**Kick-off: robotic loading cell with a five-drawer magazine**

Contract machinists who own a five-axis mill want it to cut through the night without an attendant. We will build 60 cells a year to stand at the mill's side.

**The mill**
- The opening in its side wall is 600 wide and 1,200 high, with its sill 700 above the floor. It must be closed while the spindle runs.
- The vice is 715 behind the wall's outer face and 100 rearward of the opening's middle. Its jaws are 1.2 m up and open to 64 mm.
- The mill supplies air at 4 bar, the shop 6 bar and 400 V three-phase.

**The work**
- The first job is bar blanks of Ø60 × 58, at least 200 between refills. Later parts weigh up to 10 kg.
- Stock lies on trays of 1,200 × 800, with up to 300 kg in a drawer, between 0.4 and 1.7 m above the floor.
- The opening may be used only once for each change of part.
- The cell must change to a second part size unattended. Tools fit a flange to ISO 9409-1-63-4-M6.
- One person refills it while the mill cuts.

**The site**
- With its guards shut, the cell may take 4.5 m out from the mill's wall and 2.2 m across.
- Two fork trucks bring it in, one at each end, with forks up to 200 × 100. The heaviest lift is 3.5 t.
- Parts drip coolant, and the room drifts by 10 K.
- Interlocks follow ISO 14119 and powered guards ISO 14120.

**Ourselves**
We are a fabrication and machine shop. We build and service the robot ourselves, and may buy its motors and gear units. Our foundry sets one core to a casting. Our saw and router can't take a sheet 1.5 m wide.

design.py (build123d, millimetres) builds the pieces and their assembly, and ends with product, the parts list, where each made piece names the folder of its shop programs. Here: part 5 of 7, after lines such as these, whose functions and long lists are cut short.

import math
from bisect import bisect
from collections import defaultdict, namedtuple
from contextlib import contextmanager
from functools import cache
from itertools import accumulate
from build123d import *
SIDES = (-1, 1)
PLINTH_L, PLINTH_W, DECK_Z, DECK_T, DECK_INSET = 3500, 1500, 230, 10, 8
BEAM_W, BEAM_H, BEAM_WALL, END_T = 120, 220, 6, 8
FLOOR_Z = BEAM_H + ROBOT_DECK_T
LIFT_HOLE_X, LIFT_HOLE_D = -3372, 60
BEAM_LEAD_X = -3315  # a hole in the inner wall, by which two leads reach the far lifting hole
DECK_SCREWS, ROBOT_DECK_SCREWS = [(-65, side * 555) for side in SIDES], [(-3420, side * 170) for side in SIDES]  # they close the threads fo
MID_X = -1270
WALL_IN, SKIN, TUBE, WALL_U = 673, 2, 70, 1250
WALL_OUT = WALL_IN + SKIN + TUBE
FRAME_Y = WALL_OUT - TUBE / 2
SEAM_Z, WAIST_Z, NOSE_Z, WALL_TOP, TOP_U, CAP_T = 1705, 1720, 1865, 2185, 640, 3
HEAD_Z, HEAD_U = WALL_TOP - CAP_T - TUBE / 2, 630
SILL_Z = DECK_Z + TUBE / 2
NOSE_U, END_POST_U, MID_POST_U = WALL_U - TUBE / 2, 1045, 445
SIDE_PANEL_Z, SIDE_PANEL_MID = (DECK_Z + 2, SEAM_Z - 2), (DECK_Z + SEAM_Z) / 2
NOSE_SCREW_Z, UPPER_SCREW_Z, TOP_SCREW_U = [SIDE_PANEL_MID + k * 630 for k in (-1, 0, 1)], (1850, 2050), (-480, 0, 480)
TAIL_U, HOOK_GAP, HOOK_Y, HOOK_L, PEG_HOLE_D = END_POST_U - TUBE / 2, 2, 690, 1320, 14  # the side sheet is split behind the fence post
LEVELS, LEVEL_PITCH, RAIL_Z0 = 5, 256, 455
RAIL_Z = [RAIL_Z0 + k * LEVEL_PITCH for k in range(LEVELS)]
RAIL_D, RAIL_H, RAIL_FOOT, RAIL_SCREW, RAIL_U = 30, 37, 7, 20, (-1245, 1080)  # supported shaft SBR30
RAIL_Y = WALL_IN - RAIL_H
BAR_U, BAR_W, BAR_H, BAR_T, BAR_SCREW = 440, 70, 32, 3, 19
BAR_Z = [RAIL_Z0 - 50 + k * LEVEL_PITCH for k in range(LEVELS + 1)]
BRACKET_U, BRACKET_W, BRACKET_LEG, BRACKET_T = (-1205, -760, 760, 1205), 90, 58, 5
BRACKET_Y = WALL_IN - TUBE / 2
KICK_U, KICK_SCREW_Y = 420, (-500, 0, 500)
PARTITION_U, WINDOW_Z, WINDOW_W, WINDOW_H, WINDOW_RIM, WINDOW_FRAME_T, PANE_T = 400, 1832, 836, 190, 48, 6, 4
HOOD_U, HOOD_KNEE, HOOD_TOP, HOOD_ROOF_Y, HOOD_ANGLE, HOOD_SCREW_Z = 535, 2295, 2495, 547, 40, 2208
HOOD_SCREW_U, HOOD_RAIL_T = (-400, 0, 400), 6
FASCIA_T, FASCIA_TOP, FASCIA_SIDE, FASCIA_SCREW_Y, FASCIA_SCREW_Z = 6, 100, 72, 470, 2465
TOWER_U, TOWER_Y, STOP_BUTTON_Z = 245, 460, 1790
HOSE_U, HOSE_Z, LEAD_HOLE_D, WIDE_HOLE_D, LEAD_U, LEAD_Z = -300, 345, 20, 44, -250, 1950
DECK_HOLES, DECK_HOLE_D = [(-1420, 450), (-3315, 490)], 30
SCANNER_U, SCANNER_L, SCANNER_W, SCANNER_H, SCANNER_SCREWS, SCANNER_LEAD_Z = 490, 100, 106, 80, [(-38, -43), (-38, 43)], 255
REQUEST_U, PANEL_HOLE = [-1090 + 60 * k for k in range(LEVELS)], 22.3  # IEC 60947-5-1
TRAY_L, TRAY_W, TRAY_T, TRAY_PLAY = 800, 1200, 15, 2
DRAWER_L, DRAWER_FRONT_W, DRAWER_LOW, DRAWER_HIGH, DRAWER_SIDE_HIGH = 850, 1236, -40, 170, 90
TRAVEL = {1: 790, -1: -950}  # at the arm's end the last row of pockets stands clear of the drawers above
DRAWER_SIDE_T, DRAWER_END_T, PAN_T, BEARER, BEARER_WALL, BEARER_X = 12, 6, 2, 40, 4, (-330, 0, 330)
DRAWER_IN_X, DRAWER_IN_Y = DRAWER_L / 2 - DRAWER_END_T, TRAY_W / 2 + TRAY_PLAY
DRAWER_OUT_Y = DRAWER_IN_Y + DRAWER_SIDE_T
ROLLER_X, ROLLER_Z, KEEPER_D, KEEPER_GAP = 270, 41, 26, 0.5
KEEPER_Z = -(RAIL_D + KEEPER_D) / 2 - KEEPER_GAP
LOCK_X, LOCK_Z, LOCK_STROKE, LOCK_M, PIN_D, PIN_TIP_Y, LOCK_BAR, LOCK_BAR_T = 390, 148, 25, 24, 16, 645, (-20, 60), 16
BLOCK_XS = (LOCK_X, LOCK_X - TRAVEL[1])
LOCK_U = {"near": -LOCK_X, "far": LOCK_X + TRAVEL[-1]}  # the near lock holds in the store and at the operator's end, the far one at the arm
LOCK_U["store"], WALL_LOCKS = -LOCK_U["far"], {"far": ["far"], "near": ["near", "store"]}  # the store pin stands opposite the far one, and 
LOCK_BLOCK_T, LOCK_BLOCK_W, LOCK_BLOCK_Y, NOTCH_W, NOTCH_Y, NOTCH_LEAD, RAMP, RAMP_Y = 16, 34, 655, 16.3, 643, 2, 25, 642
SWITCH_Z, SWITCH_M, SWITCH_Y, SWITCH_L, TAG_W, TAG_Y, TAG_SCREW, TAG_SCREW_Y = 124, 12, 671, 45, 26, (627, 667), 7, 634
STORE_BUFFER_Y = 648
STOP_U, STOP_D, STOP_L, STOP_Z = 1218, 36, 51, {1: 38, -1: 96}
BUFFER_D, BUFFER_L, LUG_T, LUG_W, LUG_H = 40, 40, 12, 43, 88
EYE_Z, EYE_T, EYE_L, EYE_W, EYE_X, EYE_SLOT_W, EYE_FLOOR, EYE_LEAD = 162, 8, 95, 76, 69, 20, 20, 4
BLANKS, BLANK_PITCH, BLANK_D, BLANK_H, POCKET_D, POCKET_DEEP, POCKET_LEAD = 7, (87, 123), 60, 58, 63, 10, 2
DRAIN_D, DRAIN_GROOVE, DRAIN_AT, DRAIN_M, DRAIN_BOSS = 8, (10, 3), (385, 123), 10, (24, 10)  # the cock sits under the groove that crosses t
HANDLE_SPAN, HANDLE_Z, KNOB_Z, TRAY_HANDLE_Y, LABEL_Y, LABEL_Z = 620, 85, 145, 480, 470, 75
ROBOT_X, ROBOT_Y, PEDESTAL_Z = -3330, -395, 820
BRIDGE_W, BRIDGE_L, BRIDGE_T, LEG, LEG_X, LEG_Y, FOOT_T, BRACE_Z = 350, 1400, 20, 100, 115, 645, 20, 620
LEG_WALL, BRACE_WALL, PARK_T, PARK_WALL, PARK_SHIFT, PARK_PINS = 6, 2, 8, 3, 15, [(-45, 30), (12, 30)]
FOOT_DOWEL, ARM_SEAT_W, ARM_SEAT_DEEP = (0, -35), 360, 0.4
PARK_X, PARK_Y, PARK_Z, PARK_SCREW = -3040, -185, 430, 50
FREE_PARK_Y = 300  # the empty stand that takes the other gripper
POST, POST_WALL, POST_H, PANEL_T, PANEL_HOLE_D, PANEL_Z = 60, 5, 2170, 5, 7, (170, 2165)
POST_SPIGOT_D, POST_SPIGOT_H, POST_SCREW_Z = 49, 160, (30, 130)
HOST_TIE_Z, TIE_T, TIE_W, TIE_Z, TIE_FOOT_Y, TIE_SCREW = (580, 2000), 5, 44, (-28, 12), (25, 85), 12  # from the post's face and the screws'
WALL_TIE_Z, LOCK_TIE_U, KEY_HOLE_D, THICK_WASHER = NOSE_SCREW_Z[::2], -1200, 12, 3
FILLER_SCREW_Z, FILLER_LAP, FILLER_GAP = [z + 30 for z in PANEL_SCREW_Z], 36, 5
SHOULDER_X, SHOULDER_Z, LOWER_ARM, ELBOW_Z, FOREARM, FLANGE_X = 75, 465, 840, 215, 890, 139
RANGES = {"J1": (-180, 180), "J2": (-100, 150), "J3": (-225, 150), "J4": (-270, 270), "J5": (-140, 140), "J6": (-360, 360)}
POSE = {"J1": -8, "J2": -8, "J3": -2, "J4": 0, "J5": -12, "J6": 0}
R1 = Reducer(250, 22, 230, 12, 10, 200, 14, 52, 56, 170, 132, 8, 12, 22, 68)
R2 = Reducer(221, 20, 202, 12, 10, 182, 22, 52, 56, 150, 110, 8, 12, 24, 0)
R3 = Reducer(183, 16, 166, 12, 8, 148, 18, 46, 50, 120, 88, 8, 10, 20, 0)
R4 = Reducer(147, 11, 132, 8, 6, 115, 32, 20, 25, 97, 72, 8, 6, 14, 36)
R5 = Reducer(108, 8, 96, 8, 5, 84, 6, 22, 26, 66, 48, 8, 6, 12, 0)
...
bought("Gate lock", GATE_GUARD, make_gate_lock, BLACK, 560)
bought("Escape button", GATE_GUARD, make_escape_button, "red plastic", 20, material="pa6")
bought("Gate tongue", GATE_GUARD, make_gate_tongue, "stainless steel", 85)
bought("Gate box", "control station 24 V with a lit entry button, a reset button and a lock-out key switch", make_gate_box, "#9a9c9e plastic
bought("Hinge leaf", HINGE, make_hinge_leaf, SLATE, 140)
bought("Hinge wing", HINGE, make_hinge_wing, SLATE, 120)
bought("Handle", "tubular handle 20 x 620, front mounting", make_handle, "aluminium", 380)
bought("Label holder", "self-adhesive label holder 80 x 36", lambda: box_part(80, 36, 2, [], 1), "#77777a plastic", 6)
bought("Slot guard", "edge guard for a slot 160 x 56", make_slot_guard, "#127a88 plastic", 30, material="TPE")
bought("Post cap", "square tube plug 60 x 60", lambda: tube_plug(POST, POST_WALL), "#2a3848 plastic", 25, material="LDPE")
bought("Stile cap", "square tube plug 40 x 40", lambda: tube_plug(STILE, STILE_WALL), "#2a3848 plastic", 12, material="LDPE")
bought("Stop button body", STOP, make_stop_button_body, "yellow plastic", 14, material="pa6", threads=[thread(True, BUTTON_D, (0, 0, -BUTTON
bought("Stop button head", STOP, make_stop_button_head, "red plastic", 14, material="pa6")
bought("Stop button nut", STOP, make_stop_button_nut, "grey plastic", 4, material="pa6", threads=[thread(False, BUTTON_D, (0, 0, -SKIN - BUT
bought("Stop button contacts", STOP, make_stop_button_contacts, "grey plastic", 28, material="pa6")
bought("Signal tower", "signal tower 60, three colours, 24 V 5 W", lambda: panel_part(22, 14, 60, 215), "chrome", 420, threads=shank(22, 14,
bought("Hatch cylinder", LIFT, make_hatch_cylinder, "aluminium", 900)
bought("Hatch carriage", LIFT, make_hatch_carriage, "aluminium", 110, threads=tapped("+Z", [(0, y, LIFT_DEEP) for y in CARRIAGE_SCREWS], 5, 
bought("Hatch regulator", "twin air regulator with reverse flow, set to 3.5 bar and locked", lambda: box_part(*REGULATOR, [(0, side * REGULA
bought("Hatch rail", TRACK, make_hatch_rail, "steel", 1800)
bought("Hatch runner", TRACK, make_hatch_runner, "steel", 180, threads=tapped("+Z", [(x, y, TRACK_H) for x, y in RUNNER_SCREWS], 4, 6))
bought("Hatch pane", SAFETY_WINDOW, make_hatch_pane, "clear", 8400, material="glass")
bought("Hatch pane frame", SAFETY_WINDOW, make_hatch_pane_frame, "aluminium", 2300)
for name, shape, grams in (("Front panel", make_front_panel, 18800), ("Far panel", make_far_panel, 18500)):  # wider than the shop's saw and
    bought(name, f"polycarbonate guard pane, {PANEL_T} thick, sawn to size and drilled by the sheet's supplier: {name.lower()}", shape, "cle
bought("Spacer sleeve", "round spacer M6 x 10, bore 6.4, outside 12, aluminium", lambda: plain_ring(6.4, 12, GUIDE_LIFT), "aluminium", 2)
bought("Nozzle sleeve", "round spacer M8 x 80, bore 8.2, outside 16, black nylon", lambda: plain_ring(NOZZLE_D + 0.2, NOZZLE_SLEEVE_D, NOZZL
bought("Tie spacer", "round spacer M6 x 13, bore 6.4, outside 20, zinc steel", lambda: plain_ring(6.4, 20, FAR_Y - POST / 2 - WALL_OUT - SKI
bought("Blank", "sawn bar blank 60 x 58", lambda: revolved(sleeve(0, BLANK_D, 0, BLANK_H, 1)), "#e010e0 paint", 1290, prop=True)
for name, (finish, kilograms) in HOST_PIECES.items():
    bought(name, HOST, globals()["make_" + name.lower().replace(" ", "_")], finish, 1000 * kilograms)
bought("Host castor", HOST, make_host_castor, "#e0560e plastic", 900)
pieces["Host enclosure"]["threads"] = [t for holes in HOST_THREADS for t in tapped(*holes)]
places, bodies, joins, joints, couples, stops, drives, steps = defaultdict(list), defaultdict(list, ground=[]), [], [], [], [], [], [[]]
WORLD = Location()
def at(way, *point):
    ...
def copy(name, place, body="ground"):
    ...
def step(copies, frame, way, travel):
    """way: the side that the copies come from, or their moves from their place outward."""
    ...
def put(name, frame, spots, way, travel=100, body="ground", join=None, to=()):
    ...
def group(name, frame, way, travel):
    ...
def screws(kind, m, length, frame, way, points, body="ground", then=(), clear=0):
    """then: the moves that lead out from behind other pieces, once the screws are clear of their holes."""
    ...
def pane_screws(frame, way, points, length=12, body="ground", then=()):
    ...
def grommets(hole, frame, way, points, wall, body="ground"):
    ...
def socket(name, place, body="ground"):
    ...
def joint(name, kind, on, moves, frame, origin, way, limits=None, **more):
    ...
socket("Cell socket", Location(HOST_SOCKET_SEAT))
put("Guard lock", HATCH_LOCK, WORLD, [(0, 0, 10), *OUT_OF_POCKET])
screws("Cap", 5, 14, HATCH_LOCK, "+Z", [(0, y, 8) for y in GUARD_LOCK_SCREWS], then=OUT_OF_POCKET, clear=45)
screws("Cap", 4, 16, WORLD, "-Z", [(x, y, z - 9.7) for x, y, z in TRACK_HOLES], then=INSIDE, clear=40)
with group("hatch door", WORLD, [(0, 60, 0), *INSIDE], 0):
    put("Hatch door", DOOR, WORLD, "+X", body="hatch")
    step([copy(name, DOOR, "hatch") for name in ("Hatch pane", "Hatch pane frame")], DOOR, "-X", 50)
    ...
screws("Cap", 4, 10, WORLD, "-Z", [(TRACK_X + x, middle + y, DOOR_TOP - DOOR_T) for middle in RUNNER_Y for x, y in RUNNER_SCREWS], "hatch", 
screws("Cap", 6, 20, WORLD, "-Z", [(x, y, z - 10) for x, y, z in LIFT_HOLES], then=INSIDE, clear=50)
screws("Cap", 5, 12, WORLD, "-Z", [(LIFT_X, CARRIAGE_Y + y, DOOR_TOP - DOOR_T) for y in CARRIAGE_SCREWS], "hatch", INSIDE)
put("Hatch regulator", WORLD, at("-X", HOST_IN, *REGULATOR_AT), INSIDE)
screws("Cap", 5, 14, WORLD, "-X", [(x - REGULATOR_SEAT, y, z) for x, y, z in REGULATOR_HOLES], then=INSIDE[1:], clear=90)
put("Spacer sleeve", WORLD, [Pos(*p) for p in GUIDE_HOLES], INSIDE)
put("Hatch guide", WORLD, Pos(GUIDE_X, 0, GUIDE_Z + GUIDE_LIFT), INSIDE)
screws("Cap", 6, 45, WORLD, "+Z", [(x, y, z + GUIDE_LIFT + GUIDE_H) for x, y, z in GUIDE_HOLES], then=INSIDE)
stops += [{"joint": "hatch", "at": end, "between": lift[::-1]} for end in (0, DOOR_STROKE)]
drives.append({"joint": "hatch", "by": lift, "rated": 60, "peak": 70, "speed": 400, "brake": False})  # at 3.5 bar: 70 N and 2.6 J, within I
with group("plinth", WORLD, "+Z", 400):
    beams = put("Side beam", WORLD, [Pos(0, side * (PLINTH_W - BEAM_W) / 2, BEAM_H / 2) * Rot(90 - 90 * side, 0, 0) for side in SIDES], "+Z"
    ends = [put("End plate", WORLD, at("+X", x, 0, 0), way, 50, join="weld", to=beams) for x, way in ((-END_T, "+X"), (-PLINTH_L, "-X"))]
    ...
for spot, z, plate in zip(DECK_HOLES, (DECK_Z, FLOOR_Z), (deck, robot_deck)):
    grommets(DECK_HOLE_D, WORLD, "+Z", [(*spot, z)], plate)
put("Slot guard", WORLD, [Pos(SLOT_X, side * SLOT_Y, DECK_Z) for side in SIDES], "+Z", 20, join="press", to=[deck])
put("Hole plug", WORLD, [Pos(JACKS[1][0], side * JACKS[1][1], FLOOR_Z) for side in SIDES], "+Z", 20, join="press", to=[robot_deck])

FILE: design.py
BEAM_WAY = [(BEAM_LEAD_X, PLINTH_W / 2 - BEAM_W, BEAM_H / 2), (LIFT_HOLE_X, PLINTH_W / 2, BEAM_H / 2)]
for hole, way, spot in zip((LEAD_HOLE_D, LIFT_HOLE_D), ("-Y", "+Y"), BEAM_WAY):
    grommets(hole, WORLD, way, [spot], beams[1])
socket("Cell socket", Pos(0, 0, FLOOR_Z) * Location(CELL_SOCKET_SEAT))
MID = Pos(MID_X, 0, 0)
put("Valve island", MID, Pos(0, 0, DECK_Z), "+Z")
screws("Cap", 6, 16, MID, "+Z", [(0, side * 90, DECK_Z + 8) for side in SIDES])

# Walls
WALLS = {"far": MID, "near": MID * Rot(0, 0, 180)}
kick_panels = [put("Kick panel", end, Pos(KICK_U, 0, DECK_Z), "+Z") for end in WALLS.values()]
for end in WALLS.values():
    screws("Button", 6, 10, end, "+Z", [(KICK_U - 20, y, DECK_Z + SKIN) for y in KICK_SCREW_Y])

# The scanner watches the operator's bay and the wedge of floor that the walls leave open before it. While anyone is there, the arm moves no drawer, and stands still if one is out at its end.
# Someone who rounds a nose is seen 1,650 from the rear cross bars, where ISO 13855 asks 1,450 for a stop of 0.23 s, but only 777 from the front ones. These have safety edges (ISO 13856-2),
# and the arm moves a drawer within 120 of the store at a safely limited 25 mm/s, so that it stops within 6 of their 15 of overtravel
grommets(LEAD_HOLE_D, MID, "+X", [(KICK_U + SKIN / 2, 0, SCANNER_LEAD_Z)], kick_panels[0])
put("Scanner", MID, Pos(SCANNER_U, 0, DECK_Z), "+Z")
screws("Cap", 6, 16, MID, "+Z", [(SCANNER_U + x, y, DECK_Z + 8) for x, y in SCANNER_SCREWS], clear=90)

for name, wall in WALLS.items():
    line = wall * Pos(0, FRAME_Y, 0)
    with group(name + " wall", wall, "+Z", 300):
        sill = put("Sill", line, Pos(0, 0, SILL_Z), "+Y")
        posts = [put(post, line, [Pos(side * u, 0, 0) for side in SIDES], "+Y", join="weld", to=[sill]) for post, u in (("Middle post", MID_POST_U), ("End post", END_POST_U))]
        bars = put("Lock bar", wall, [Pos(LOCK_U[lock], WALL_IN + SKIN, 0) for lock in WALL_LOCKS[name]], "+Y", join="weld", to=[sill])
        waist = put("Waist tube", line, Pos(0, 0, WAIST_Z), "+Z", join="weld", to=posts[0] + posts[1] + bars)
        put("Nose post", line, Pos(NOSE_U, 0, 0), "+X", join="weld", to=[sill, waist])
        put("Left nose post", line, Pos(-NOSE_U, 0, 0), "-X", join="weld", to=[sill, waist])
        uppers = put("Upper post", line, [Pos(side * MID_POST_U, 0, 0) for side in SIDES], "+Z", join="weld", to=[waist])
        put("Head tube", line, Pos(0, 0, HEAD_Z), "+Z", join="weld", to=uppers)
        for side, upright, along in ((-1, "-Z", "-X"), (1, "+Z", "+X")):
            grommets(LEAD_HOLE_D, line, upright, [(LEAD_U, 0, WAIST_Z + side * TUBE / 2)], waist)
            grommets(LEAD_HOLE_D, line, along, [(MID_POST_U + side * TUBE / 2, 0, STOP_BUTTON_Z)], uppers[1])
            grommets(DECK_HOLE_D, line, along, [(side * TUBE / 2 - TOWARD_OPERATOR[name] * MID_POST_U, 0, HOSE_Z)], posts[0][name == "near"])
            if name == "near":
                grommets(LEAD_HOLE_D, line, along, [(side * TUBE / 2 - MID_POST_U, 0, STOP_BUTTON_Z)], uppers[0])
        skin = put(name.title() + " inner skin", wall, WORLD, "-Y")
        grommets(WIDE_HOLE_D, wall, "-Y", [(u, WALL_IN, HOSE_Z) for u in HOSE_HOLES[name]], skin)
        if name == "far":
            grommets(LEAD_HOLE_D, wall, "-Y", [(u, WALL_IN, z) for u, z in EDGE_LEADS], skin)
        put("Rail", wall, [Pos(0, WALL_IN, z) * Rot(0, 180 * (name == "near"), 0) for z in RAIL_Z], "-Y")
        screws("Cap", 6, 16, wall, "-Y", [(u, WALL_IN - RAIL_FOOT, z + side * RAIL_SCREW) for z in RAIL_Z for u in RAIL_SCREWS_U for side in SIDES])
        grommets(LEAD_HOLE_D, wall, "-Y", [(LEAD_U, WALL_IN, LEAD_Z)], put("Inner gable" if name == "far" else "Near inner gable", wall, WORLD, "-Y"))
        if name == "near":
            put("Request button", wall, [at("-Y", u, WALL_IN, STOP_BUTTON_Z) for u in REQUEST_U], "-Y", 30)
            put("Panel nut", wall, [at("+Y", u, WALL_IN + SKIN, STOP_BUTTON_Z) for u in REQUEST_U], "+Y", 30)
        screws("Button", 6, 10, wall, "-Y", [(side * NOSE_U, WALL_IN, WAIST_Z + 12) for side in SIDES])
    put("Wall bracket", wall, [Pos(u, WALL_IN, DECK_Z) for u in BRACKET_U], "-Y")
    screws("Cap", 8, 16, wall, "-Y", [(u, WALL_IN - BRACKET_T, SILL_Z) for u in BRACKET_U], then=[(0, -200, 0)])
    screws("Cap", 8, 14, wall, "+Z", [(u, BRACKET_Y, DECK_Z + BRACKET_T) for u in BRACKET_U], then=[(0, -200, 0)])
screws("Button", 8, 10, WORLD, "+Z", [(x, y, DECK_Z) for x, y in DECK_SCREWS] + [(x, y, FLOOR_Z) for x, y in ROBOT_DECK_SCREWS])
for name, end in WALLS.items():
    bars = put("Cross bar", end, [Pos(BAR_U, 0, z) for z in BAR_Z], "+X", 900)
    for way, side in (("+Y", -1), ("-Y", 1)):
        screws("Button", 6, 12, end, way, [(MID_POST_U, side * (WALL_IN - BAR_T), z - BAR_SCREW) for z in BAR_Z], then=[(0, -side * 80, -25), (900, 0, 0), (0, 0, 2000)])
    for z, bar in zip(BAR_Z, bars) if name == "far" else ():
        put("Edge strip", end, Pos(BAR_U + BAR_W / 2, 0, z), "+X", 20, join="glue", to=[bar])
        put("Safety edge", end, Pos(BAR_U - BAR_W / 2, 0, z), "-X", 20, join="glue", to=[bar])
    with group(name + " partition", end, "+Z", 900):
        put("Partition", end, Pos(PARTITION_U, 0, 0), "+X")
        put("Window pane", end, at("+X", PARTITION_U + SKIN, 0, WINDOW_Z), "+X")
        put("Window frame", end, at("+X", PARTITION_U + SKIN + PANE_T, 0, WINDOW_Z), "+X")
        screws("Button", 5, 12, end, "-X", [(PARTITION_U, y, WINDOW_Z + z) for y, z in WINDOW_SCREWS])
    for way, side in (("+Y", -1), ("-Y", 1)):
        screws("Button", 6, 12, end, way, [(MID_POST_U, side * (WALL_IN - SKIN), z) for z in UPPER_SCREW_Z])


def stop_pins(end):
    """The far wall's pins at one end, and the near wall's opposite them."""
    pins = []
    for name, wall in WALLS.items():
        spots = [(end * TOWARD_OPERATOR[name] * STOP_U, z + STOP_Z[end]) for z in RAIL_Z]
        pins.append(put("Stop pin", wall, [at("-Y", u, WALL_IN, z) for u, z in spots], "-Y"))
        screws("Cap", 8, 50, wall, "-Y", [(u, WALL_IN - STOP_L + 11, z) for u, z in spots], then=[(end * TOWARD_OPERATOR[name] * 150, 0, 0), (0, 0, 2200)], clear=70)
    return pins[0]


# Drawers: the top one stands at the operator's end. They have no drive: the operator moves them by the handle, the arm by the eye.
# Grooved rollers guide the near side; plain ones let the far side float on its rail.
# A request button draws only the near pin, so the operator's push ends in the store, on the far pin and the store pin: 1.5 kN on each. The arm has all three drawn, and moves a drawer at 0.15 m/s and 0.4 m/s2: 200 N on its jaw, 600 in a stop.
# A drawer counts as locked when a pin is out and the switch under it reads the tag of that station
BUFFER_SEATS = {end: end * (STOP_U - STOP_D / 2 - BUFFER_L) - TRAVEL[end] for end in SIDES}
OFFSETS, buffers, pins = [0] * (LEVELS - 1) + [TRAVEL[1]], {}, {1: stop_pins(1)}
for level, (z, offset) in enumerate(zip(RAIL_Z, OFFSETS), 1):
    name, frame = f"drawer {level}", MID * Pos(offset, 0, z)
    with group(name, frame, [(-1800 - offset, 0, 0), (0, 0, 2500)], 0):
        bearers = put("Bearer", frame, [Pos(x, 0, -BEARER / 2) for x in BEARER_X], "-Z", body=name)
        sides = [put("Drawer side", frame * Rot(0, 0, turn), at("-Y", 0, -DRAWER_IN_Y, 0), "-Y", body=name, join="weld", to=bearers) for turn in (0, 180)]
        fronts = [put("Drawer end", frame * Rot(0, 0, turn), at("+X", DRAWER_IN_X, 0, 0), "+X", body=name, join="weld", to=sides) for turn in (0, 180)]
        with group(f"pan {level}", frame, "+Z", 200):
            pan = put("Drip pan", frame, WORLD, "+Z", body=name, join="weld", to=sides + fronts)
            put("Drain boss", frame, Pos(*DRAIN_AT, 0), "-Z", 30, name, "weld", [pan])
        for (x, y), bearer in zip(LOCATORS, bearers):
            put("Locator", frame, Pos(x, y, PAN_T), "+Z", 50, name, "weld", [bearer])
        put("Pull eye", frame, Pos(-DRAWER_L / 2, 0, EYE_Z) * Rot(0, 0, 180), "-X", 20, name, "weld", fronts[1:])
        flanks = (("-Y", -1, sides[0], "Track roller", BLOCK_XS), ("+Y", 1, sides[1], "Plain roller", BLOCK_XS[:1]))
        block_at = lambda x, side: frame * Pos(x, 0, LOCK_Z) * Rot(0, 0, 90 - 90 * side)
        for way, side, plate, *_ in flanks:
            put("Store stop", frame, Pos(0, 0, LOCK_Z) * Rot(90 - 90 * side, 0, 0), way, 20, name, "weld", [plate])
            put("Lock block", block_at(LOCK_X, side), WORLD, "+Y", 20, name, "weld", [plate])
            for end, seat in BUFFER_SEATS.items():
                put("Buffer lug", frame, Location(Plane((seat - end * LUG_T / 2, side * DRAWER_OUT_Y, STOP_Z[end]), x_dir=WAYS[way], z_dir=(side * end, 0, 0))), way, 20, name, "weld", [plate])
        put("End buffer", frame, [at("-X", STORE_SEAT, side * STORE_BUFFER_Y, LOCK_Z) for side in SIDES], "-X", 30, name)
        for way, side, _, roller, notches in flanks:
            for x in notches:
                put("Position tag", block_at(x, side), WORLD, "+Y", 50, name)
                screws("Cap", 4, 25, block_at(x, side), "+Z", [(u, v, LOCK_BLOCK_T / 2) for u, v, _ in TAG_HOLES], name)
            for end, along, back in ((-1, "-X", "+X"), (1, "+X", "-X")):
                buffers[level, end] = put("End buffer", frame, at(along, BUFFER_SEATS[end], side * RAIL_Y, STOP_Z[end]), [(25 * end, 0, 0), (0, 80 * side, 0)], 0, name)
                put("Lock nut M8", frame, at(back, BUFFER_SEATS[end] - end * LUG_T, side * RAIL_Y, STOP_Z[end]), [(-14 * end, 0, 0), (0, 80 * side, 0)], 0, name)
            put(roller, frame, [at(way, s * ROLLER_X, side * DRAWER_OUT_Y, ROLLER_Z) for s in SIDES], way, 16, name)
            put("Keeper roller", frame, at(way, 0, side * DRAWER_OUT_Y, KEEPER_Z), way, 16, name)
        with group(f"tray {level}", frame, "+Z", 200):
            tray = put("Tray", frame, Pos(0, 0, PAN_T), "+Z", body=name, join="rests", to=[f"Drip pan-{level}"])
            put("Handle", frame, [Pos(0, side * TRAY_HANDLE_Y, PAN_T + TRAY_T) for side in SIDES], "+Z", body=name)
            screws("Cap", 6, 20, frame, "+Z", [(x, y, PAN_T + TRAY_T + 8) for x, y in TRAY_SCREWS], name)
        for x, front in zip((DRAWER_L / 2, -DRAWER_IN_X), fronts):
            put("Handle", frame, at("+X", x, 0, HANDLE_Z), "+X", 60, name)
            screws("Cap", 6, 14, frame, "+X", [(x + 8, side * HANDLE_SPAN / 2, HANDLE_Z) for side in SIDES], name)
            put("Label holder", frame, at("+X", x, LABEL_Y, LABEL_Z), "+X", 10, name, "glue", [front])
        put("Drawer knob", frame, at("+X", DRAWER_L / 2, 0, KNOB_Z), "+X", 10, name)
        put("Drain cock", frame, at("-Z", *DRAIN_AT, -DRAIN_BOSS[1]), "-Z", 20, name)
    joint(name, "slide", "ground", name, frame, (0, -RAIL_Y, 0), "+X", [TRAVEL[end] - offset for end in SIDES], after={f"{lock} lock {level}": LOCK_STROKE for lock in LOCK_U})
put("Blank", frame, [Pos(x, y, PAN_T + TRAY_T - POCKET_DEEP) for x, y in POCKETS], "+Z", 70, name, "rests", [tray])
pins[-1] = stop_pins(-1)
stops += [{"joint": f"drawer {level}", "at": TRAVEL[end] - OFFSETS[level - 1], "between": [buffer, pins[end][level - 1]]} for (level, end), buffer in buffers.items()]

# Locks and the outer sheets. A spring drives each pin home and air draws it, so a drawer stays locked without air
for name, wall in WALLS.items():
    for level, z in enumerate(RAIL_Z, 1):
        for which in WALL_LOCKS[name]:
            lock, place = f"{which} lock {level}", wall * at("+Y", LOCK_U[which], LOCK_SEAT_Y, z + LOCK_Z)
            pair = [copy("Lock cylinder", place), copy("Lock pin", place, lock)]
            step(pair, wall, "+Y", 100)
            joint(lock, "slide", "ground", lock, place, (0, 0, 0), "+Z", (0, LOCK_STROKE))
            stops += [{"joint": lock, "at": end, "between": pair[::-1]} for end in (0, LOCK_STROKE)]
            drives.append({"joint": lock, "by": pair, "rated": 60, "peak": 60, "speed": 100, "brake": False})
        put("Position switch", wall, at("+Y", LOCK_U[name], SWITCH_Y, z + SWITCH_Z), "+Y", 100)
    sheets = wall * Pos(0, 0, SIDE_PANEL_MID) * Rot(0, 180 * (name == "near"), 0) * Pos(0, 0, -SIDE_PANEL_MID)  # the near wall has the same two sheets, upside down
    screws("Cap", 8, 14, sheets, "+X", [(-TAIL_U, FRAME_Y, z) for z in NOSE_SCREW_Z], then=[(0, 100, 0)])
    put("Tail panel", sheets, WORLD, "+Y")
    screws("Button", 6, 10, sheets, "+Y", [(-END_POST_U if name == "far" else LOCK_TIE_U, WALL_OUT + SKIN, z) for z in WALL_TIE_Z])
    put("Side panel", sheets, WORLD, [(10, 0, 0), (0, 100, 0)])
    with group(name + " gable", wall, "+Y", 100):
        put("Gable panel", wall, WORLD, "+Y")
        button, pressed = wall * at("+X", WALL_U + SKIN, FRAME_Y, STOP_BUTTON_Z), name + " stop"
        step([copy("Stop button body", button), copy("Stop button head", button, pressed)], wall, "+X", 50)
        put("Stop button nut", button, WORLD, "-Z", 20)
        put("Stop button contacts", button, WORLD, "-Z", 20)
        joint(pressed, "slide", "ground", pressed, button, (0, 0, BUTTON_RISE), "-Z", (0, BUTTON_TRAVEL))
    for way, side in (("-X", -1), ("+X", 1)):
        screws("Button", 6, 10, wall, way, [(side * (WALL_U + SKIN), FRAME_Y, z) for z in (*NOSE_SCREW_Z, WAIST_Z + 12)])
    screws("Button", 6, 10, wall, "+Y", [(side * (HEAD_U - 40), WALL_OUT + SKIN, HEAD_Z) for side in SIDES])
    put("Wall cap", wall, WORLD, [(0, 0, 2), (0, 150, 0)], 0)
    put("Hood rail", wall, Pos(0, WALL_OUT, WALL_TOP), "+Y")
    screws("Button", 6, 16, wall, "+Z", [(u, FRAME_Y + 8, WALL_TOP + HOOD_RAIL_T) for u in TOP_SCREW_U])
with group("hood", MID, "+Z", 400):
    put("Hood", MID, WORLD, "+Z")
    put("Signal tower", MID, Pos(TOWER_U, TOWER_Y, HOOD_TOP), "+Z", 30)
    put("Panel nut", MID, at("-Z", TOWER_U, TOWER_Y, HOOD_TOP - SKIN), "-Z", 30)
    for end in WALLS.values():
        put("Fascia", end, at("+X", HOOD_U, 0, 0), "+X")
        screws("Button", 6, 16, end, "+X", [(HOOD_U + FASCIA_T, side * FASCIA_SCREW_Y, FASCIA_SCREW_Z) for side in SIDES])
        put("Nut M6", end, [at("-X", HOOD_U - SKIN, side * FASCIA_SCREW_Y, FASCIA_SCREW_Z) for side in SIDES], "-X", 20)
for wall in WALLS.values():
    screws("Button", 6, 10, wall, "+Y", [(u, WALL_OUT + SKIN, HOOD_SCREW_Z) for u in HOOD_SCREW_U])

# Pedestal and gripper stand: MAG fillet welds
BRIDGE = Pos(ROBOT_X, 0, 0)
put("Long dowel", WORLD, [Pos(*p) for p in under_feet([FOOT_DOWEL], FLOOR_Z - DOWEL_L / 2)], "+Z", 20, join="press", to=[robot_deck])
with group("pedestal", WORLD, "+Z", 400):
    legs = []
    for name, turn in (("Slotted foot", 0), ("Pedestal foot", 180)):
        end = BRIDGE * Rot(0, 0, turn) * Pos(0, LEG_Y, FLOOR_Z)
        foot = put(name, end, WORLD, "+Z")
        legs.append(put("Leg", end, [Pos(side * LEG_X, 0, FOOT_T) for side in SIDES], "+Z", join="weld", to=[foot]))
        put("Leg brace", end, Pos(0, 27, BRACE_Z - FLOOR_Z), "+Y", join="weld", to=legs[-1])
    spans = [put("Bridge beam", BRIDGE, Pos(side * LEG_X, 0, PEDESTAL_Z - BRIDGE_T - 30), "+Z", join="weld", to=[legs[0][k], legs[1][1 - k]]) for k, side in enumerate(SIDES)]
    plate = put("Bridge plate", BRIDGE, Pos(0, 0, PEDESTAL_Z), "+Z", join="weld", to=spans + legs[0] + legs[1])
    put("Long dowel", BRIDGE, [Pos(x, ROBOT_Y + y, PEDESTAL_Z - ARM_SEAT_DEEP - DOWEL_L / 2) for x, y in FOOT_DOWELS], "+Z", 20, join="press", to=[plate])
screws("Cap", 12, 35, WORLD, "+Z", foot_screws(FLOOR_Z + FOOT_T)[:-2], then=[(-400, 0, 0)])
for spot in foot_screws(FLOOR_Z + FOOT_T)[-2:]:
    screws("Cap", 12, 35, WORLD, "+Z", [spot], then=[(0, math.copysign(120, spot[1]), 0)])
put("Air unit", BRIDGE, at("-Z", 0, BRIDGE_L / 2 - 150, PEDESTAL_Z - BRIDGE_T), [(0, 0, -10), (0, 300, 0)])
screws("Cap", 6, 20, BRIDGE, "-Z", [(0, BRIDGE_L / 2 - 150 + side * 30, PEDESTAL_Z - BRIDGE_T - 8) for side in SIDES], then=[(0, 300, 0)], clear=146)
for k, across in enumerate((FREE_PARK_Y, PARK_Y), 1):
    stand = Pos(PARK_X, across, 0)
    with group(f"gripper stand {k}", WORLD, "+Z", 300):
        sole = put("Park plate", stand, Pos(0, 0, FLOOR_Z), "+Z")
        stem = put("Park post", stand, Pos(0, 0, FLOOR_Z + PARK_T), "+Z", join="weld", to=[sole])
        shelf = put("Park shelf", stand, Pos(0, 0, PARK_Z - PARK_T), "+Z", join="weld", to=[stem])
        put("Long dowel", stand, [Pos(z - PARK_SHIFT, y, PARK_Z - PARK_T) for y, z in PARK_PINS], "+Z", 20, join="press", to=[shelf])
    screws("Cap", 8, 20, stand, "+Z", [(0, side * PARK_SCREW, FLOOR_Z + PARK_T) for side in SIDES])

# Arm: the frame of each link. The ranges are the arm's own; in the cell, the controller's safe zones keep it off the host, the fence and the magazine
F0 = Pos(ROBOT_X, ROBOT_Y, PEDESTAL_Z - ARM_SEAT_DEEP)
F1 = F0 * Rot(0, 0, POSE["J1"])
F2 = F1 * Pos(SHOULDER_X, 0, SHOULDER_Z) * Rot(0, POSE["J2"], 0)
F3 = F2 * Pos(0, 0, LOWER_ARM) * Rot(0, POSE["J3"], 0)
F4 = F3 * Pos(0, 0, ELBOW_Z) * Rot(POSE["J4"], 0, 0)
F5 = F4 * Pos(FOREARM, 0, 0) * Rot(0, POSE["J5"], 0)
F6 = F5 * Pos(FLANGE_X, 0, 0) * Rot(POSE["J6"], 0, 0)
for axis, on, moves, frame, way in (("J1", "ground", "turret", F1, "+Z"), ("J2", "turret", "lower arm", F2, "+Y"), ("J3", "lower arm", "elbow", F3, "+Y"),
                                    ("J4", "elbow", "forearm", F4, "+X"), ("J5", "forearm", "wrist", F5, "+Y"), ("J6", "wrist", "flange", F6, "+X")):
    joint(axis, "hinge", on, moves, frame, {"J1": (0, 0, J1_SEAT), "J2": (0, OUTPUT_Y, 0), "J3": (0, OUTPUT_Y, 0), "J4": (J4_SEAT, 0, 0), "J5": (0, J5_SEAT, 0), "J6": (-20, 0, 0)}[axis], way, [v - POSE[axis] for v in RANGES[axis]])


def reducer(axis, place, on, output_place, moves, spins):
    """The case stands on one link and the output on the other; the input turns with the body that spins."""
    return [copy(f"{axis} reducer case", place, on), copy(f"{axis} reducer output", output_place, moves), copy(f"{axis} reducer input", place, spins)]

def motor(name, place, on, spins):
    return [copy(f"{name} motor {part}", place, spins if part == "rotor" else on) for part in ("stator", "rotor", "brake", "encoder", "seal") if f"{name} motor {part}" in pieces]


def bearing(size, place, on, spins, way, seat, shaft=None):
    rings = [copy(f"Bearing {size} outer ring", place, on), copy(f"Bearing {size} inner ring", place, spins)]
    step(rings, place, way, 110)
    joins.extend([[rings[0], seat, "press"]] * bool(seat) + [[rings[1], shaft, "press"]] * bool(shaft))
    return rings


def follow(follows, drive, ratio, *between, **more):
    couples.append({"follows": follows, "drive": drive, "ratio": ratio, "between": list(between), **more})


def servo(axis, parts, rated, peak, speed, **more):
    drives.append({"joint": axis, "by": parts[:2], "rated": rated, "peak": peak, "speed": speed, "brake": True, **more})


def half_pitch(teeth):
    return Rot(0, 0, 180 / teeth)


def keyed_motor(name, m, place, on, spins, gear_name, g, gear_place, screw, travel):
    """A motor goes in with its pinion keyed on and held by a set screw."""
    with group(f"{spins} with pinion", place, "-Z", travel):
        parts = motor(name, place, on, spins)
        step(parts, place, "-Z", 50)
        gear = put(gear_name, place, gear_place, "+Z", 50, spins)
        screws("Set", 4, 5, place * gear_place, "+Y", [(0, g.bore / 2 + 5, g.width + g.hub_l / 2)], spins)
    screws("Cap", m.m, screw, place, "-Z", motor_holes("-Z", (0, 0, -m.ear), m), on)
    return parts, gear


def clip_on_pillar(name, clip, foot, body):
    """Gives the clip's eye, with x along the leads."""
    end = foot * Pos(0, 0, clip.pillar)
    put("Short pillar" if clip.pillar == SHORT_PILLAR else "Long pillar", foot, WORLD, "+Z", 20, body)
    put(name, end, WORLD, "+Z", 20, body)
    screws("Cap", 5, 10, end, "+Z", [(0, 0, CLIP_LUG_T)], body)
    return end * Pos(0, *clip_eye(clip))


with group("arm", F0, "+Z", 300):
    # Base and J1
    with group("turret", F1, "+Z", 200):
        turret = put("Turret", F1, WORLD, "+Z", body="turret")
        put("J1 lip seal", F1, Pos(0, 0, J1_SEAL_Z + 1), "-Z", 100, "turret", "press", [turret])
        with group("J1 gearing", F1, "-Z", 120):
            r1 = reducer("J1", F1 * at("-Z", 0, 0, J1_SEAT), "turret", F0 * at("-Z", 0, 0, J1_SEAT), "ground", "J1 input")
            step(r1, F1, "-Z", 50)
            wheel = put("J1 wheel", F1, Pos(0, 0, J1_GEAR_Z) * half_pitch(J1_WHEEL.teeth), "+Z", 50, "J1 input", "press", [r1[2]])  # shrunk on at 120 C, with no force through the reducer
        screws("Cap", R1.m, 35, F1, "-Z", case_holes("-Z", (0, 0, J1_SEAT - R1.t), R1), "turret")
        m1, gear = keyed_motor("J1", M1, F1 * at("-Z", -J1_OFFSET, 0, J1_MOTOR_Z), "turret", "J1 rotor", "J1 pinion", J1_PINION, at("-Z", 0, 0, J1_MOTOR_Z - J1_GEAR_Z), 25, 420)
    joint("J1 input", "hinge", "turret", "J1 input", F1, (0, 0, J1_SEAT), "+Z")
    joint("J1 rotor", "hinge", "turret", "J1 rotor", F1, (-J1_OFFSET, 0, J1_MOTOR_Z), "+Z")
    follow("J1 input", "J1", -RATIO["J1"], r1[2], r1[1], unit=True)
    follow("J1 rotor", "J1 input", -J1_WHEEL.teeth / J1_PINION.teeth, gear, wheel)
    servo("J1", m1, 650, 1900, 190)
    put("Arm base", F0, WORLD, "-Z", 200)
    screws("Cap", R1.out_m, 35, F0, "-Z", output_holes("-Z", (0, 0, BASE_CEILING), R1))
    tube = put("Cable tube", F0, Pos(0, 0, BASE_CEILING), "-Z", 260)
    screws("Cap", 5, 14, F0, "-Z", ring("-Z", (0, 0, BASE_CEILING - TUBE_FLANGE_T), TUBE_PCD, 4))
    put("Tube bush", F0, at("-Z", 0, 0, BASE_CEILING - TUBE_FLANGE_T), "-Z", 120, join="press", to=[tube])
    BASE_EYE = clip_on_pillar("Base clip", BASE_CLIP, F0 * at("-Z", *BASE_CLIP.at, BASE_CEILING) * Rot(0, 0, 45), "ground")
    put("Earth terminal", F0, at("-Z", EARTH_X, 0, BASE_CEILING) * Rot(0, 0, 180), "-Z", 120)
    screws("Cap", 5, 8, F0, "-Z", [(EARTH_X, 0, BASE_CEILING - 0.8)])
    BACK = F0 * Location(Plane((BOX_X, 0, PLATE_Z), x_dir=(0, -1, 0), z_dir=(-1, 0, 0)))
    BOARD = BACK * at("-Z", *BOARD_AT, -STANDOFF) * Rot(0, 0, -90)
    with group("connector plate", BACK, "+Z", 80):
        put("Connector plate", BACK, WORLD, "+Z")
        for name, x in SOCKETS.items():
            socket(name, BACK * Pos(x, 0, PLATE_T))
        put("Air inlet", BACK, Pos(*AIR_AT, PLATE_T), "+Z", 20)
        put("Battery box", BACK, Pos(*BATTERY_AT, PLATE_T), "+Z")
        screws("Cap", 4, 12, BACK, "+Z", [(x, y, PLATE_T + 6) for x, y in BATTERY_SCREWS], clear=60)
        put("Standoff", BACK, [at("-Z", x, y, 0) for x, y in STANDOFFS], "-Z", 10)
        put("Battery board", BOARD, WORLD, "+Z", 20)
        screws("Cap", 3, 6, BOARD, "+Z", [(x, y, BOARD_T) for x, y in BOARD_SCREWS])
    screws("Cap", 5, 16, BACK, "+Z", [(x, y, PLATE_T) for x, y in PLATE_SCREWS])
    DISC = F1 * at("-Y", DISC_X, DISC_Y, DISC_Z) * Rot(0, 0, -90)
    with group("cable disc", DISC, "+Z", 60):
        put("Cable disc", DISC, WORLD, "+Z", body="turret")
        put("Cable disc cap", DISC, WORLD, "-X", 30, "turret")
        screws("Cap", 5, 30, DISC, "-X", [(-DISC_CAP_W, side * DISC_SCREW_Y, DISC_T / 2) for side in SIDES], "turret")
    put("Large washer", DISC, [Pos(DISC_FIXING[0], side * DISC_FIXING[1], DISC_T) for side in SIDES], "+Z", 20, "turret")
    screws("Cap", 5, 30, DISC, "+Z", [(DISC_FIXING[0], side * DISC_FIXING[1], DISC_T + 1) for side in SIDES], "turret")

    # J2 and J3: reducer, lip seal and motor in line
    def main_axis(axis, frame, link, housing, output_frame, other, r, m, motor_y, lengths):
        seat, rotor = at("-Y", 0, OUTPUT_Y + r.out_z, 0), axis + " rotor"
        unit = reducer(axis, frame * seat, link, output_frame * seat, other, rotor)
        step(unit, frame, "-Y", 120)
        screws("Cap", r.m, lengths[0], frame, "-Y", case_holes("-Y", (0, OUTPUT_Y + r.out_z - r.t, 0), r), link)
        put(axis + " lip seal", frame, at("+Y", 0, motor_y - m.pilot_l - 10, 0), "+Y", 200, link, "press", [housing])
        parts = motor(axis, frame * at("-Y", 0, motor_y, 0), link, rotor)
        step(parts, frame, "+Y", 260)  # the shaft slides in with anti-fretting paste, and drives by its key
        screws("Cap", m.m, lengths[1], frame, "+Y", motor_holes("+Y", (0, motor_y + m.ear, 0), m), link)
        joint(rotor, "hinge", link, rotor, frame, (0, motor_y, 0), "+Y")
        follow(rotor, axis, RATIO[axis] * (1 if axis == "J2" else -1), unit[2], unit[1], unit=True)
        return parts

    servo("J2", main_axis("J2", F1 * Pos(SHOULDER_X, 0, SHOULDER_Z), "turret", turret, F2, "lower arm", R2, M2, J2_MOTOR_Y, (35, 25)), 1225, 3000, 200)
    cover = put("Drum cover", F1, at("+Y", *shoulder(DRUM_Y[1])), "+Y", body="turret")
    put("Split grommet", F1, [at("+Y", SHOULDER_X + x, DRUM_Y[1] + COVER_T, SHOULDER_Z + z) for x, z in DRUM_LEADS], "+Y", 15, "turret", "press", [cover])
    screws("Button", 5, 10, F1, "+Y", ring("+Y", shoulder(DRUM_Y[1] + COVER_T), DRUM_COVER_PCD, 4), "turret")
    put("Lower arm", F2, WORLD, "-Y", body="lower arm")
    with group("elbow", F3, "+Y", 100):
        elbow = put("Elbow", F3, WORLD, "+Y", body="elbow")
        servo("J3", main_axis("J3", F3, "elbow", elbow, F2 * Pos(0, 0, LOWER_ARM), "lower arm", R3, M3, J3_MOTOR_Y, (30, 22)), 580, 1500, 210)

        # J4
        ROLL = F3 * Pos(0, 0, ELBOW_Z)
        with group("J4 gearing", ROLL, "+X", 120):
            r4 = reducer("J4", ROLL * at("+X", J4_SEAT, 0, 0), "elbow", F4 * at("+X", J4_SEAT, 0, 0), "forearm", "J4 input")
            step(r4, ROLL, "+X", 50)
            wheel = put("J4 wheel", ROLL, at("+X", J4_GEAR_X, 0, 0) * half_pitch(J4_WHEEL.teeth), "-X", 50, "J4 input", "press", [r4[2]])  # shrunk on at 150 C, with no force through the reducer
        screws("Cap", R4.m, 20, ROLL, "+X", case_holes("+X", (J4_SEAT + R4.t, 0, 0), R4), "elbow")
        with group("J4 plate", ROLL, "-X", 220):
            plate = put("J4 motor plate", ROLL, at("+X", J4_PLATE_X, 0, 0), "-X", body="elbow")
            put("J4 cable tube", ROLL, at("+X", J4_PLATE_X, 0, 0), "+X", 20, "elbow", "press", [plate])
        screws("Cap", 4, 16, ROLL, "-X", ring("-X", (J4_PLATE_X, 0, 0), J4_PLATE_PCD, 4), "elbow")
        m4, gear = keyed_motor("Wrist", M4, ROLL * at("+X", J4_PLATE_X, J4_OFFSET, 0), "elbow", "J4 rotor", "J4 pinion", J4_PINION, at("-Z", 0, 0, J4_GEAR_X + J4_PINION.width - J4_PLATE_X), 14, 160)
        cover = put("Elbow back cover", ROLL, at("-X", CONE_X[0], 0, 0), "-X", body="elbow")
        grommets(WIDE_HOLE_D, ROLL, "-X", [(CONE_X[0] - COVER_T, HARNESS_HOLE_Y, 0)], cover, "elbow")
        screws("Button", 5, 10, ROLL, "-X", ring("-X", (CONE_X[0] - COVER_T, 0, 0), CONE_SCREWS, 4), "elbow")
        joint("J4 input", "hinge", "elbow", "J4 input", ROLL, (J4_SEAT, 0, 0), "+X")
        joint("J4 rotor", "hinge", "elbow", "J4 rotor", ROLL, (J4_PLATE_X, J4_OFFSET, 0), "+X")
        follow("J4 input", "J4", RATIO["J4"], r4[2], r4[1], unit=True)
        follow("J4 rotor", "J4 input", -J4_WHEEL.teeth / J4_PINION.teeth, gear, wheel)
        servo("J4", m4, 99, 280, 400)
    for h, disc, cover, length in zip(HUBS, ("Shoulder clamp disc", "Elbow clamp disc"), ("Shoulder cover", "Elbow hub cover"), (45, 40)):
        put(disc, F2, at("-Y", 0, HUB_FLOOR, h.z), "-Y", body="lower arm")
        screws("Cap", h.reducer.out_m, length, F2, "-Y", output_holes("-Y", (0, HUB_FLOOR - CLAMP_DISC_T, h.z), h.reducer), "lower arm")
        put(cover, F2, at("-Y", 0, HUB_OUT, h.z), "-Y", body="lower arm")
        screws("Button", 5, 10, F2, "-Y", ring("-Y", (0, HUB_OUT - COVER_T, h.z), h.pcd, 4), "lower arm")
    clamps = [at("-X", x, ARM_Y, z) * Rot(0, 0, 90) for z, x in CLAMPS]
    put("Cable clamp", F2, clamps, "-X", body="lower arm")
    screws("Cap", 8, 22, F2, "-X", [(x - 10, ARM_Y, z) for z, x in CLAMPS], "lower arm")
    put("Cable clamp cap", F2, clamps, "-X", body="lower arm")
    screws("Cap", 5, 25, F2, "-X", [(x - CLAMP_H - CLAMP_CAP_H, ARM_Y - CLAMP_SCREW_Y, z) for z, x in CLAMPS], "lower arm")

    # Forearm
    with group("forearm", F4, "+X", 60):
        grommets(HOSE_HOLE_D, F4, "-Z", [(VALVE_X, 0, -FOREARM_H / 2)], put("Forearm", F4, WORLD, "+X", body="forearm"), "forearm")
        with group("forearm hub", F4, "-X", 100):
            hub = put("Forearm hub", F4, at("+X", HUB_X, 0, 0), "-X", body="forearm")
            put("J4 lip seal", F4, at("+X", J4_SEAL_X, 0, 0), "+X", 20, "forearm", "press", [hub])
        screws("Cap", 6, 20, F4, "-X", ring("-X", (HUB_X + 6.5, 0, 0), HUB_PCD, 8), "forearm")
    screws("Cap", R4.out_m, 30, F4, "+X", output_holes("+X", (FOREARM_X[0] + 4, 0, 0), R4), "forearm")
    with group("wrist motors", F4, "+X", 180):
        plate = put("Wrist motor plate", F4, at("+X", FOREARM_X[1], 0, 0), "+X", body="forearm")
        put("Long dowel", F4, [at("+X", FOREARM_X[1] + (MOTOR_PLATE_T - DOWEL_L) / 2, side * NECK_DOWEL_Y, 0) for side in SIDES], "+X", 20, "forearm", "press", [plate])
        tail_ring = bearing("684", F4 * at("+X", NECK_X - 4, 0, 0), "forearm", "inner shaft", "+Z", plate)[1]
        reach = INNER_X[0] - FOREARM_X[1]
        m5, pinion5 = keyed_motor("Wrist", M4, F4 * at("+X", FOREARM_X[1], 0, WRIST_OFFSET), "forearm", "J5 rotor", "Wrist pinion", WRIST_PINION, at("-Z", 0, 0, reach + WRIST_PINION.width + WRIST_PINION.hub_l), 14, 60)
        m6, pinion6 = keyed_motor("Wrist", M4, F4 * at("+X", FOREARM_X[1], 0, -WRIST_OFFSET), "forearm", "J6 rotor", "Wrist pinion", WRIST_PINION, Pos(0, 0, reach), 14, 60)

    # Neck, with its two concentric shafts
    BEND = F4 * Pos(FOREARM, 0, 0)
    with group("neck", F4, "+X", 60):
        neck = put("Neck", F4, WORLD, "+X", body="forearm")
        outer_rings = [bearing("6804", F4 * at("+X", x, 0, 0), "forearm", "outer shaft", way, neck)[1] for x, way in ((FOREARM + NECK_BEARING_X, "+Z"), (NECK_X + CHAMBER + 1, "-Z"))]
        mitre5 = put("Outer shaft mitre gear", BEND, at("-X", 0, 0, 0), [(10, 0, 0), (0, -80, 0)], 0, "outer shaft")
        with group("outer shaft", F4, "-X", 280):
            outer = put("Outer shaft", F4, at("+X", OUTER_X[0], 0, 0), "-X", body="outer shaft")
            gear5 = put("Outer shaft gear", F4, at("+X", OUTER_X[0], 0, 0) * half_pitch(OUTER_GEAR.teeth), "-X", 30, "outer shaft", "press", [outer])
            head_ring = bearing("688", F4 * at("+X", OUTER_X[1] - 5, 0, 0), "outer shaft", "inner shaft", "+Z", outer)[1]
        joins.extend([c, outer, "press"] for c in (mitre5, *outer_rings))

        def cross_shaft(frame, on, spins, housing, inside):
            """Two sealed bearings, two spacers, a mitre gear, and the shaft pressed through them up to its collar, while the gear can be backed. inside: they go in from the gear's side."""
            low, way, rings = MITRE_BACK + SPACER_L, "-Y" if inside else "+Y", []
            stack = [("Bearing spacer", MITRE_BACK), (None, low), ("Bearing spacer", low + CROSS_BEARING_W), (None, LIP_Y - CROSS_BEARING_W)]
            for name, y in stack[::-1] if inside else stack:
                if name:
                    put(name, frame, at("+Y", 0, y, 0), way, 100, spins)
                else:
                    rings.append(bearing("698", frame * at("+Y", 0, y, 0), on, spins, way[0] + "Z", housing)[1])
            gear = put("Small mitre gear", frame, at("+Y", 0, 0, 0) * half_pitch(SMALL_MITRE[1]), "-Y" if inside else "+X", 80, spins)
            put("Cross shaft", frame, at("+Y", 0, CROSS_SHAFT_Y[0], 0), "+Y", 80, spins, "press", [gear, *rings])
            return gear

        cross1 = cross_shaft(BEND, "forearm", "first cross shaft", neck, True)
        mitre6 = put("Small mitre gear", BEND, at("-X", 0, 0, 0), "-Y", 80, "inner shaft")
        with group("inner shaft", F4, "-X", 280):
            inner = put("Inner shaft", F4, at("+X", INNER_X[0], 0, 0), "-X", 100, "inner shaft", "press", [mitre6, head_ring, tail_ring])
            gear6 = put("Inner shaft gear", F4, at("+X", INNER_X[0], 0, 0) * half_pitch(INNER_GEAR.teeth), "-X", 30, "inner shaft", "press", [inner])
        put("Neck plug", BEND, at("+X", 36, 0, 0), "+X", 20, "forearm", "press", [neck])
        with group("J5 gearing", BEND, "-Y", 60):
            r5 = reducer("J5", BEND * at("-Y", 0, J5_SEAT, 0), "forearm", F5 * at("-Y", 0, J5_SEAT, 0), "wrist", "J5 input")
            step(r5, BEND, "-Y", 50)
            bevel5 = put("J5 mitre gear", BEND, at("-Y", 0, 0, 0) * half_pitch(28), "+Y", 40, "J5 input", "press", [r5[2]])
        screws("Cap", R5.m, 18, BEND, "-Y", case_holes("-Y", (0, J5_SEAT - R5.t, 0), R5), "forearm")
    screws("Cap", 6, 30, F4, "+X", [(NECK_X + NECK_FLANGE_T, y, z) for y, z in NECK_SCREWS], "forearm")

    # The wrist motors' leads are plugged in before the motors slide home; the lid goes on after them. The slack for both is drawn from the bow behind the elbow, whose clip is shut last
    with group("forearm lid", F4, "+Z", 100):
        put("Forearm lid", F4, Pos(LID_X, 0, LID_Z), "+Z", body="forearm")
        put("Valve block", F4, Pos(VALVE_X, 0, LID_Z), "-Z", body="forearm")
        screws("Button", 4, 10, F4, "+Z", [(VALVE_X + side * VALVE_SCREW, 0, LID_Z + COVER_T) for side in SIDES], "forearm")
        with group("forearm clip", F4, "-Z", 20):
            FOREARM_EYE = clip_on_pillar("Forearm clip", FOREARM_CLIP, F4 * at("-Z", *FOREARM_CLIP.at, LID_Z), "forearm")
        screws("Button", 5, 10, F4, "+Z", [(*FOREARM_CLIP.at, LID_Z + COVER_T)], "forearm")
    screws("Button", 4, 10, F4, "+Z", [(LID_X + x, y, LID_Z + COVER_T) for x, y in LID_SCREWS], "forearm")
    ELBOW_EYE = clip_on_pillar("Elbow clip", ELBOW_CLIP, ROLL * at("+Y", *ELBOW_CLIP.at, 0), "elbow")

    # Wrist
    ELBOW_GEAR = F5 * Pos(CROSS_X, 0, 0)
    with group("wrist", F5, "-Y", 160):
        nose = put("Wrist body", F5, WORLD, "-Y", body="wrist")
        cross2 = cross_shaft(ELBOW_GEAR, "wrist", "second cross shaft", nose, False)
        with group("J6 gearing", F5, "+X", 60):
            r6 = reducer("J6", F5 * at("+X", J6_SEAT, 0, 0), "wrist", F6 * at("+X", J6_SEAT - FLANGE_X, 0, 0), "flange", "J6 input")
            step(r6, F5, "+X", 50)
            bevel6 = put("Small mitre gear", ELBOW_GEAR, at("+X", 0, 0, 0), "-X", 30, "J6 input", "press", [r6[2]])
        screws("Cap", R6.m, 12, F5, "+X", case_holes("+X", (J6_SEAT + R6.t, 0, 0), R6), "wrist")
    screws("Cap", R5.out_m, 20, F5, "-Y", output_holes("-Y", (0, CHEEK_OUT, 0), R5), "wrist")
    put("Wrist dome", F5, at("-Y", 0, CHEEK_OUT, 0), "-Y", body="wrist")
    screws("Button", 4, 10, F5, "-Y", ring("-Y", (0, CHEEK_OUT - 4, 0), DOME_PCD, 4), "wrist")
    CHEEK, floor = F5 * at("+Y", 0, CHEEK_Y[0], 0), CHEEK_FLOOR - CHEEK_Y[0]
    with group("belt cheek", F5, "+Y", 60):
        cheek = put("Belt cheek", CHEEK, WORLD, "+Z", body="wrist")
        bearing("6805", F5 * at("+Y", 0, TRUNNION_Y[0], 0), "wrist", "forearm", "-Z", cheek, neck)
    screws("Cap", 4, 14, CHEEK, "+Z", ring("+Z", (CROSS_X, 0, floor - SUNK_M4[1]), CHEEK_PCD, 4), "wrist")

    # The pulleys slip onto their flats, flanges on opposite sides, with the slack belt between them; the idler then sets 40 N in each span
    pulleys = [put("Pulley", BEND, at("+Y", 0, PULLEY_Y, 0), "+Y", 30, "first cross shaft")]
    belt = put("Belt", F5, at("+Y", 0, PULLEY_Y + (PULLEY_W - BELT_W) / 2, 0), "+Y", 30, "wrist")
    pulleys.append(put("Pulley", ELBOW_GEAR, at("-Y", 0, PULLEY_Y + PULLEY_W, 0), "+Y", 30, "second cross shaft"))
    for frame, spins in ((BEND, "first cross shaft"), (ELBOW_GEAR, "second cross shaft")):
        put("Pulley washer", frame, at("+Y", 0, PULLEY_Y + PULLEY_W, 0), "+Y", 20, spins)
        screws("Button", 4, 10, frame, "+Y", [(0, PULLEY_Y + PULLEY_W + 1, 0)], spins)
    put("Belt idler", CHEEK, Pos(CROSS_X / 2, IDLER_RISE, floor), "+Z", 30, "wrist")
    screws("Cap", 4, 20, CHEEK, "+Z", [(*IDLER_SCREW, floor + IDLER_H)], "wrist")
    put("Cheek lid", CHEEK, Pos(0, 0, CHEEK_H), "+Z", body="wrist")
    screws("Cap", 3, 8, CHEEK, "+Z", [(x, y, CHEEK_H + CHEEK_LID_T) for x, y in CHEEK_LID_SCREWS], "wrist")
    flange = put("Tool flange", F6, at("+X", 0, 0, 0), "+X", body="flange")
    screws("Cap", R6.out_m, 12, F6, "+X", output_holes("+X", (-RECESS_DEEP - SUNK_M4[1], 0, 0), R6), "flange")
    put("Dowel", F6, at("+X", -6, FLANGE_PCD / 2, 0), "+X", 20, "flange", "press", [flange])
    for link, frame, ports in (("turret", F1, TURRET_PORTS), ("elbow", F3, ELBOW_PORTS), ("forearm", F4, NECK_PORTS), ("wrist", F5, WRIST_PORTS)):
        for p in ports:
            put("Grease plug", frame * Location(Plane(p.at, z_dir=p.way)), Pos(0, 0, -PLUG_SUNK), "+Z", 12, link)
for side in SIDES:
    screws("Cap", 16, 40, F0, "+Z", [(x, y, SPOT_FACE_Z) for x, y in FOOT_HOLES if y * side > 0], then=[(0, side * 300, 0)], clear=50)

for name, on, frame, origin, way in (("J5 input", "forearm", BEND, (0, J5_SEAT, 0), "+Y"), ("outer shaft", "forearm", BEND, (NECK_BEARING_X, 0, 0), "+X"), ("J5 rotor", "forearm", F4, (FOREARM_X[1], 0, WRIST_OFFSET), "+X"),
                                     ("J6 input", "wrist", F5, (J6_SEAT, 0, 0), "+X"), ("second cross shaft", "wrist", ELBOW_GEAR, (0, 30, 0), "+Y"), ("first cross shaft", "forearm", BEND, (0, 40, 0), "+Y"),
                                     ("inner shaft", "forearm", BEND, (-20, 0, 0), "+X"), ("J6 rotor", "forearm", F4, (FOREARM_X[1], 0, -WRIST_OFFSET), "+X")):
    joint(name, "hinge", on, name, frame, origin, way)
follow("J5 input", "J5", RATIO["J5"], r5[2], r5[1], unit=True)
follow("outer shaft", "J5 input", -1, mitre5, bevel5)
follow("J5 rotor", "outer shaft", -1, pinion5, gear5)
follow("J6 input", "J6", RATIO["J6"], r6[2], r6[1], unit=True)
follow("second cross shaft", "J6 input", -1, cross2, bevel6)
couples.append({"follows": "first cross shaft", "drive": "second cross shaft", "between": pulleys, "belt": belt})
follow("inner shaft", "first cross shaft", 1, mitre6, cross1)
follow("J6 rotor", "inner shaft", -1, pinion6, gear6)
servo("J5", m5, 82, 178, 360)  # with both heads full, the controller holds the tool to 6 m/s2, which keeps J5 under its peak and J4's bearing under its 580 N m
servo("J6", m6, 33, 73, 600, **{"with": "J5"})

def gripper(name, frame, body, live):
    """The double gripper from its changer plate on; only the one on the arm has air."""
    middle = frame * Pos(BLOCK_X, 0, 0)
    with group(name, frame, "+X" if live else [(-70, 0, 0), (0, 0, 320)], 80):
        adapter = put("Gripper block", middle, WORLD, "+X", body=body)
        in_hole, in_slot = [at("-X", (SMALL_DOWEL_L - BLOCK) / 2, y, 0) for y in CHANGER_DOWELS]
        put("Small dowel", middle, in_hole, "-X", 15, body, "press", [adapter])
        with group(name + " changer plate", frame, "-X", 100):
            changer = put("Changer plate", frame, at("+X", MASTER_L, 0, 0), "-X", body=body)
            put("Small dowel", middle, in_slot, "+X", 15, body, "press", [changer])
        screws("Cap", 6, 25, frame, "-X", ring("-X", (MASTER_L + TOOL_PLATE_L - 15, 0, 0), FLANGE_PCD, 4), body)
        for letter, way, side, turn in (("A", "-Y", -1, 0), ("B", "+Y", 1, 180)):
            place = middle * at(way, 0, side * BLOCK_Y, 0) * Rot(0, 0, turn)
            jaws = [f"jaw {letter}{k}" if live else body for k in (1, 2, 3)]
            in_hole, in_slot = [Pos(x, 0, -SMALL_DOWEL_L / 2) for x in HEAD_DOWELS]
            put("Small dowel", place, in_hole, "+Z", 15, body, "press", [adapter])
            with group(f"{name} head {letter}", place, "+Z", 40):
                unit = [copy("Gripper head", place, body)] + [copy("Base jaw", place * Rot(0, 0, a), jaw) for a, jaw in zip(JAW_ANGLES, jaws)]
                step(unit, place, "+Z", 40)
                put("Small dowel", place, in_slot, "-Z", 15, body, "press", [unit[0]])
            screws("Cap", 6, 35, place, "+Z", ring("+Z", (0, 0, 24), HEAD_PCD, 3, 90), body)
            for a, jaw, slider in zip(JAW_ANGLES, jaws, unit[1:]):
                top = place * Rot(0, 0, a) * Pos(0, 0, HEAD_H + 2)
                put("Top jaw", top, WORLD, "+Z", 30, jaw)
                screws("Cap", 5, 16, top, "+Z", [(r, 0, JAW_T - 5.5) for r in JAW_SCREW_R], jaw)
                put("Finger", top, Pos(FINGER_R[0], 0, JAW_T), "+Z", 16, jaw)
                if live:
                    joint(jaw, "slide", body, jaw, top, (FINGER_R[0], 0, -8), "+X", (-JAW_STROKE / 2, JAW_STROKE / 2))
                    stops.extend({"joint": jaw, "at": s * JAW_STROKE / 2, "between": [slider, unit[0]]} for s in SIDES)
                    drives.append({"joint": jaw, "by": [unit[0], slider], "rated": 330, "peak": 330, "speed": 100, "brake": False})  # one piston moves all three jaws
        for way, spot in FITTINGS:
            put("Air fitting", middle, at(way, *spot), way, 12, body)
        with group(name + " nozzle", middle, "+X", 20):
            nozzle = put("Nozzle", middle, Pos(BLOCK / 2, *NOZZLE_AT), "+X", 20, body, "glue", [adapter])  # retaining compound
            put("Nozzle sleeve", middle, at("+X", BLOCK / 2, *NOZZLE_AT), "-X", 110, body, "glue", [nozzle])
    return adapter


put("Changer master", F6, at("+X", 0, 0, 0), "+X", 20, "flange")
screws("Cap", 6, 25, F6, "+X", ring("+X", (15, 0, 0), FLANGE_PCD, 4), "flange")
gripper("gripper", F6, "flange", True)
PARKED = Pos(PARK_X - PARK_SHIFT, PARK_Y, PARK_Z + BLOCK_X + BLOCK / 2) * Rot(0, 90, 0)
joins.append([gripper("parked gripper", PARKED, "ground", False), shelf, "rests"])

# Fence: each post is slid over a spigot and locked by two set screws; the studs in the floor are site work and are left off
# The spigots only locate. Four posts are tied at two heights, to the host or to the magazine's frames, and the panes brace the two front ones to them
posts, spigots = [], []


def fence_post(name, place, way, hung=None):
    """hung: builds what hangs on the post before it is stood up."""
    spigots.append(put("Post spigot", place, WORLD, "+Z"))
    with group(f"post {len(spigots)}", place, "+Z", 2300):
        posts.append(put(name, place, WORLD, "+Z"))
        put("Post cap", place, Pos(0, 0, POST_H), "+Z", 20, join="press", to=posts[-1:])
        built = hung and hung()
    screws("Set", 8, 6, place, way, on_post(way, stacked(POST_SCREW_Z), (POST_SPIGOT_D - POST) / 2 + 6), clear=7)
    return built


def tie_to_wall(place, way, back, spots):
    put("Tie spacer", place, [at(way, *p) for p in on_post(way, spots)], "-X", 80)
    screws("Cap", 6, 30, place, back, on_post(way, spots, -POST_WALL), clear=POST + 35)


def tie_to_host(name, place, way):
    face = WAYS[way] * POST / 2
    put(name.title() + " tie", place, [Pos(0, face.Y, z) * Rot(180 * (name == "far"), 0, 0) for z in HOST_TIE_Z], way, 60)
    screws("Cap", 6, 14, place, way, on_post(way, HOST_TIE_SCREWS, TIE_T))
    put("Thick washer", WORLD, [at("+X", x + TIE_T, y, z) for x, y, z in TIE_HOLES[name]], "+X", 20)
    screws("Cap", 6, 20, WORLD, "+X", [(x + TIE_T + THICK_WASHER, y, z) for x, y, z in TIE_HOLES[name]])
    pane_screws(place, way, on_post(way, stacked(FILLER_SCREW_Z), PANEL_T), then=[tuple(WAYS[way] * 120), (0, 0, 2300)])
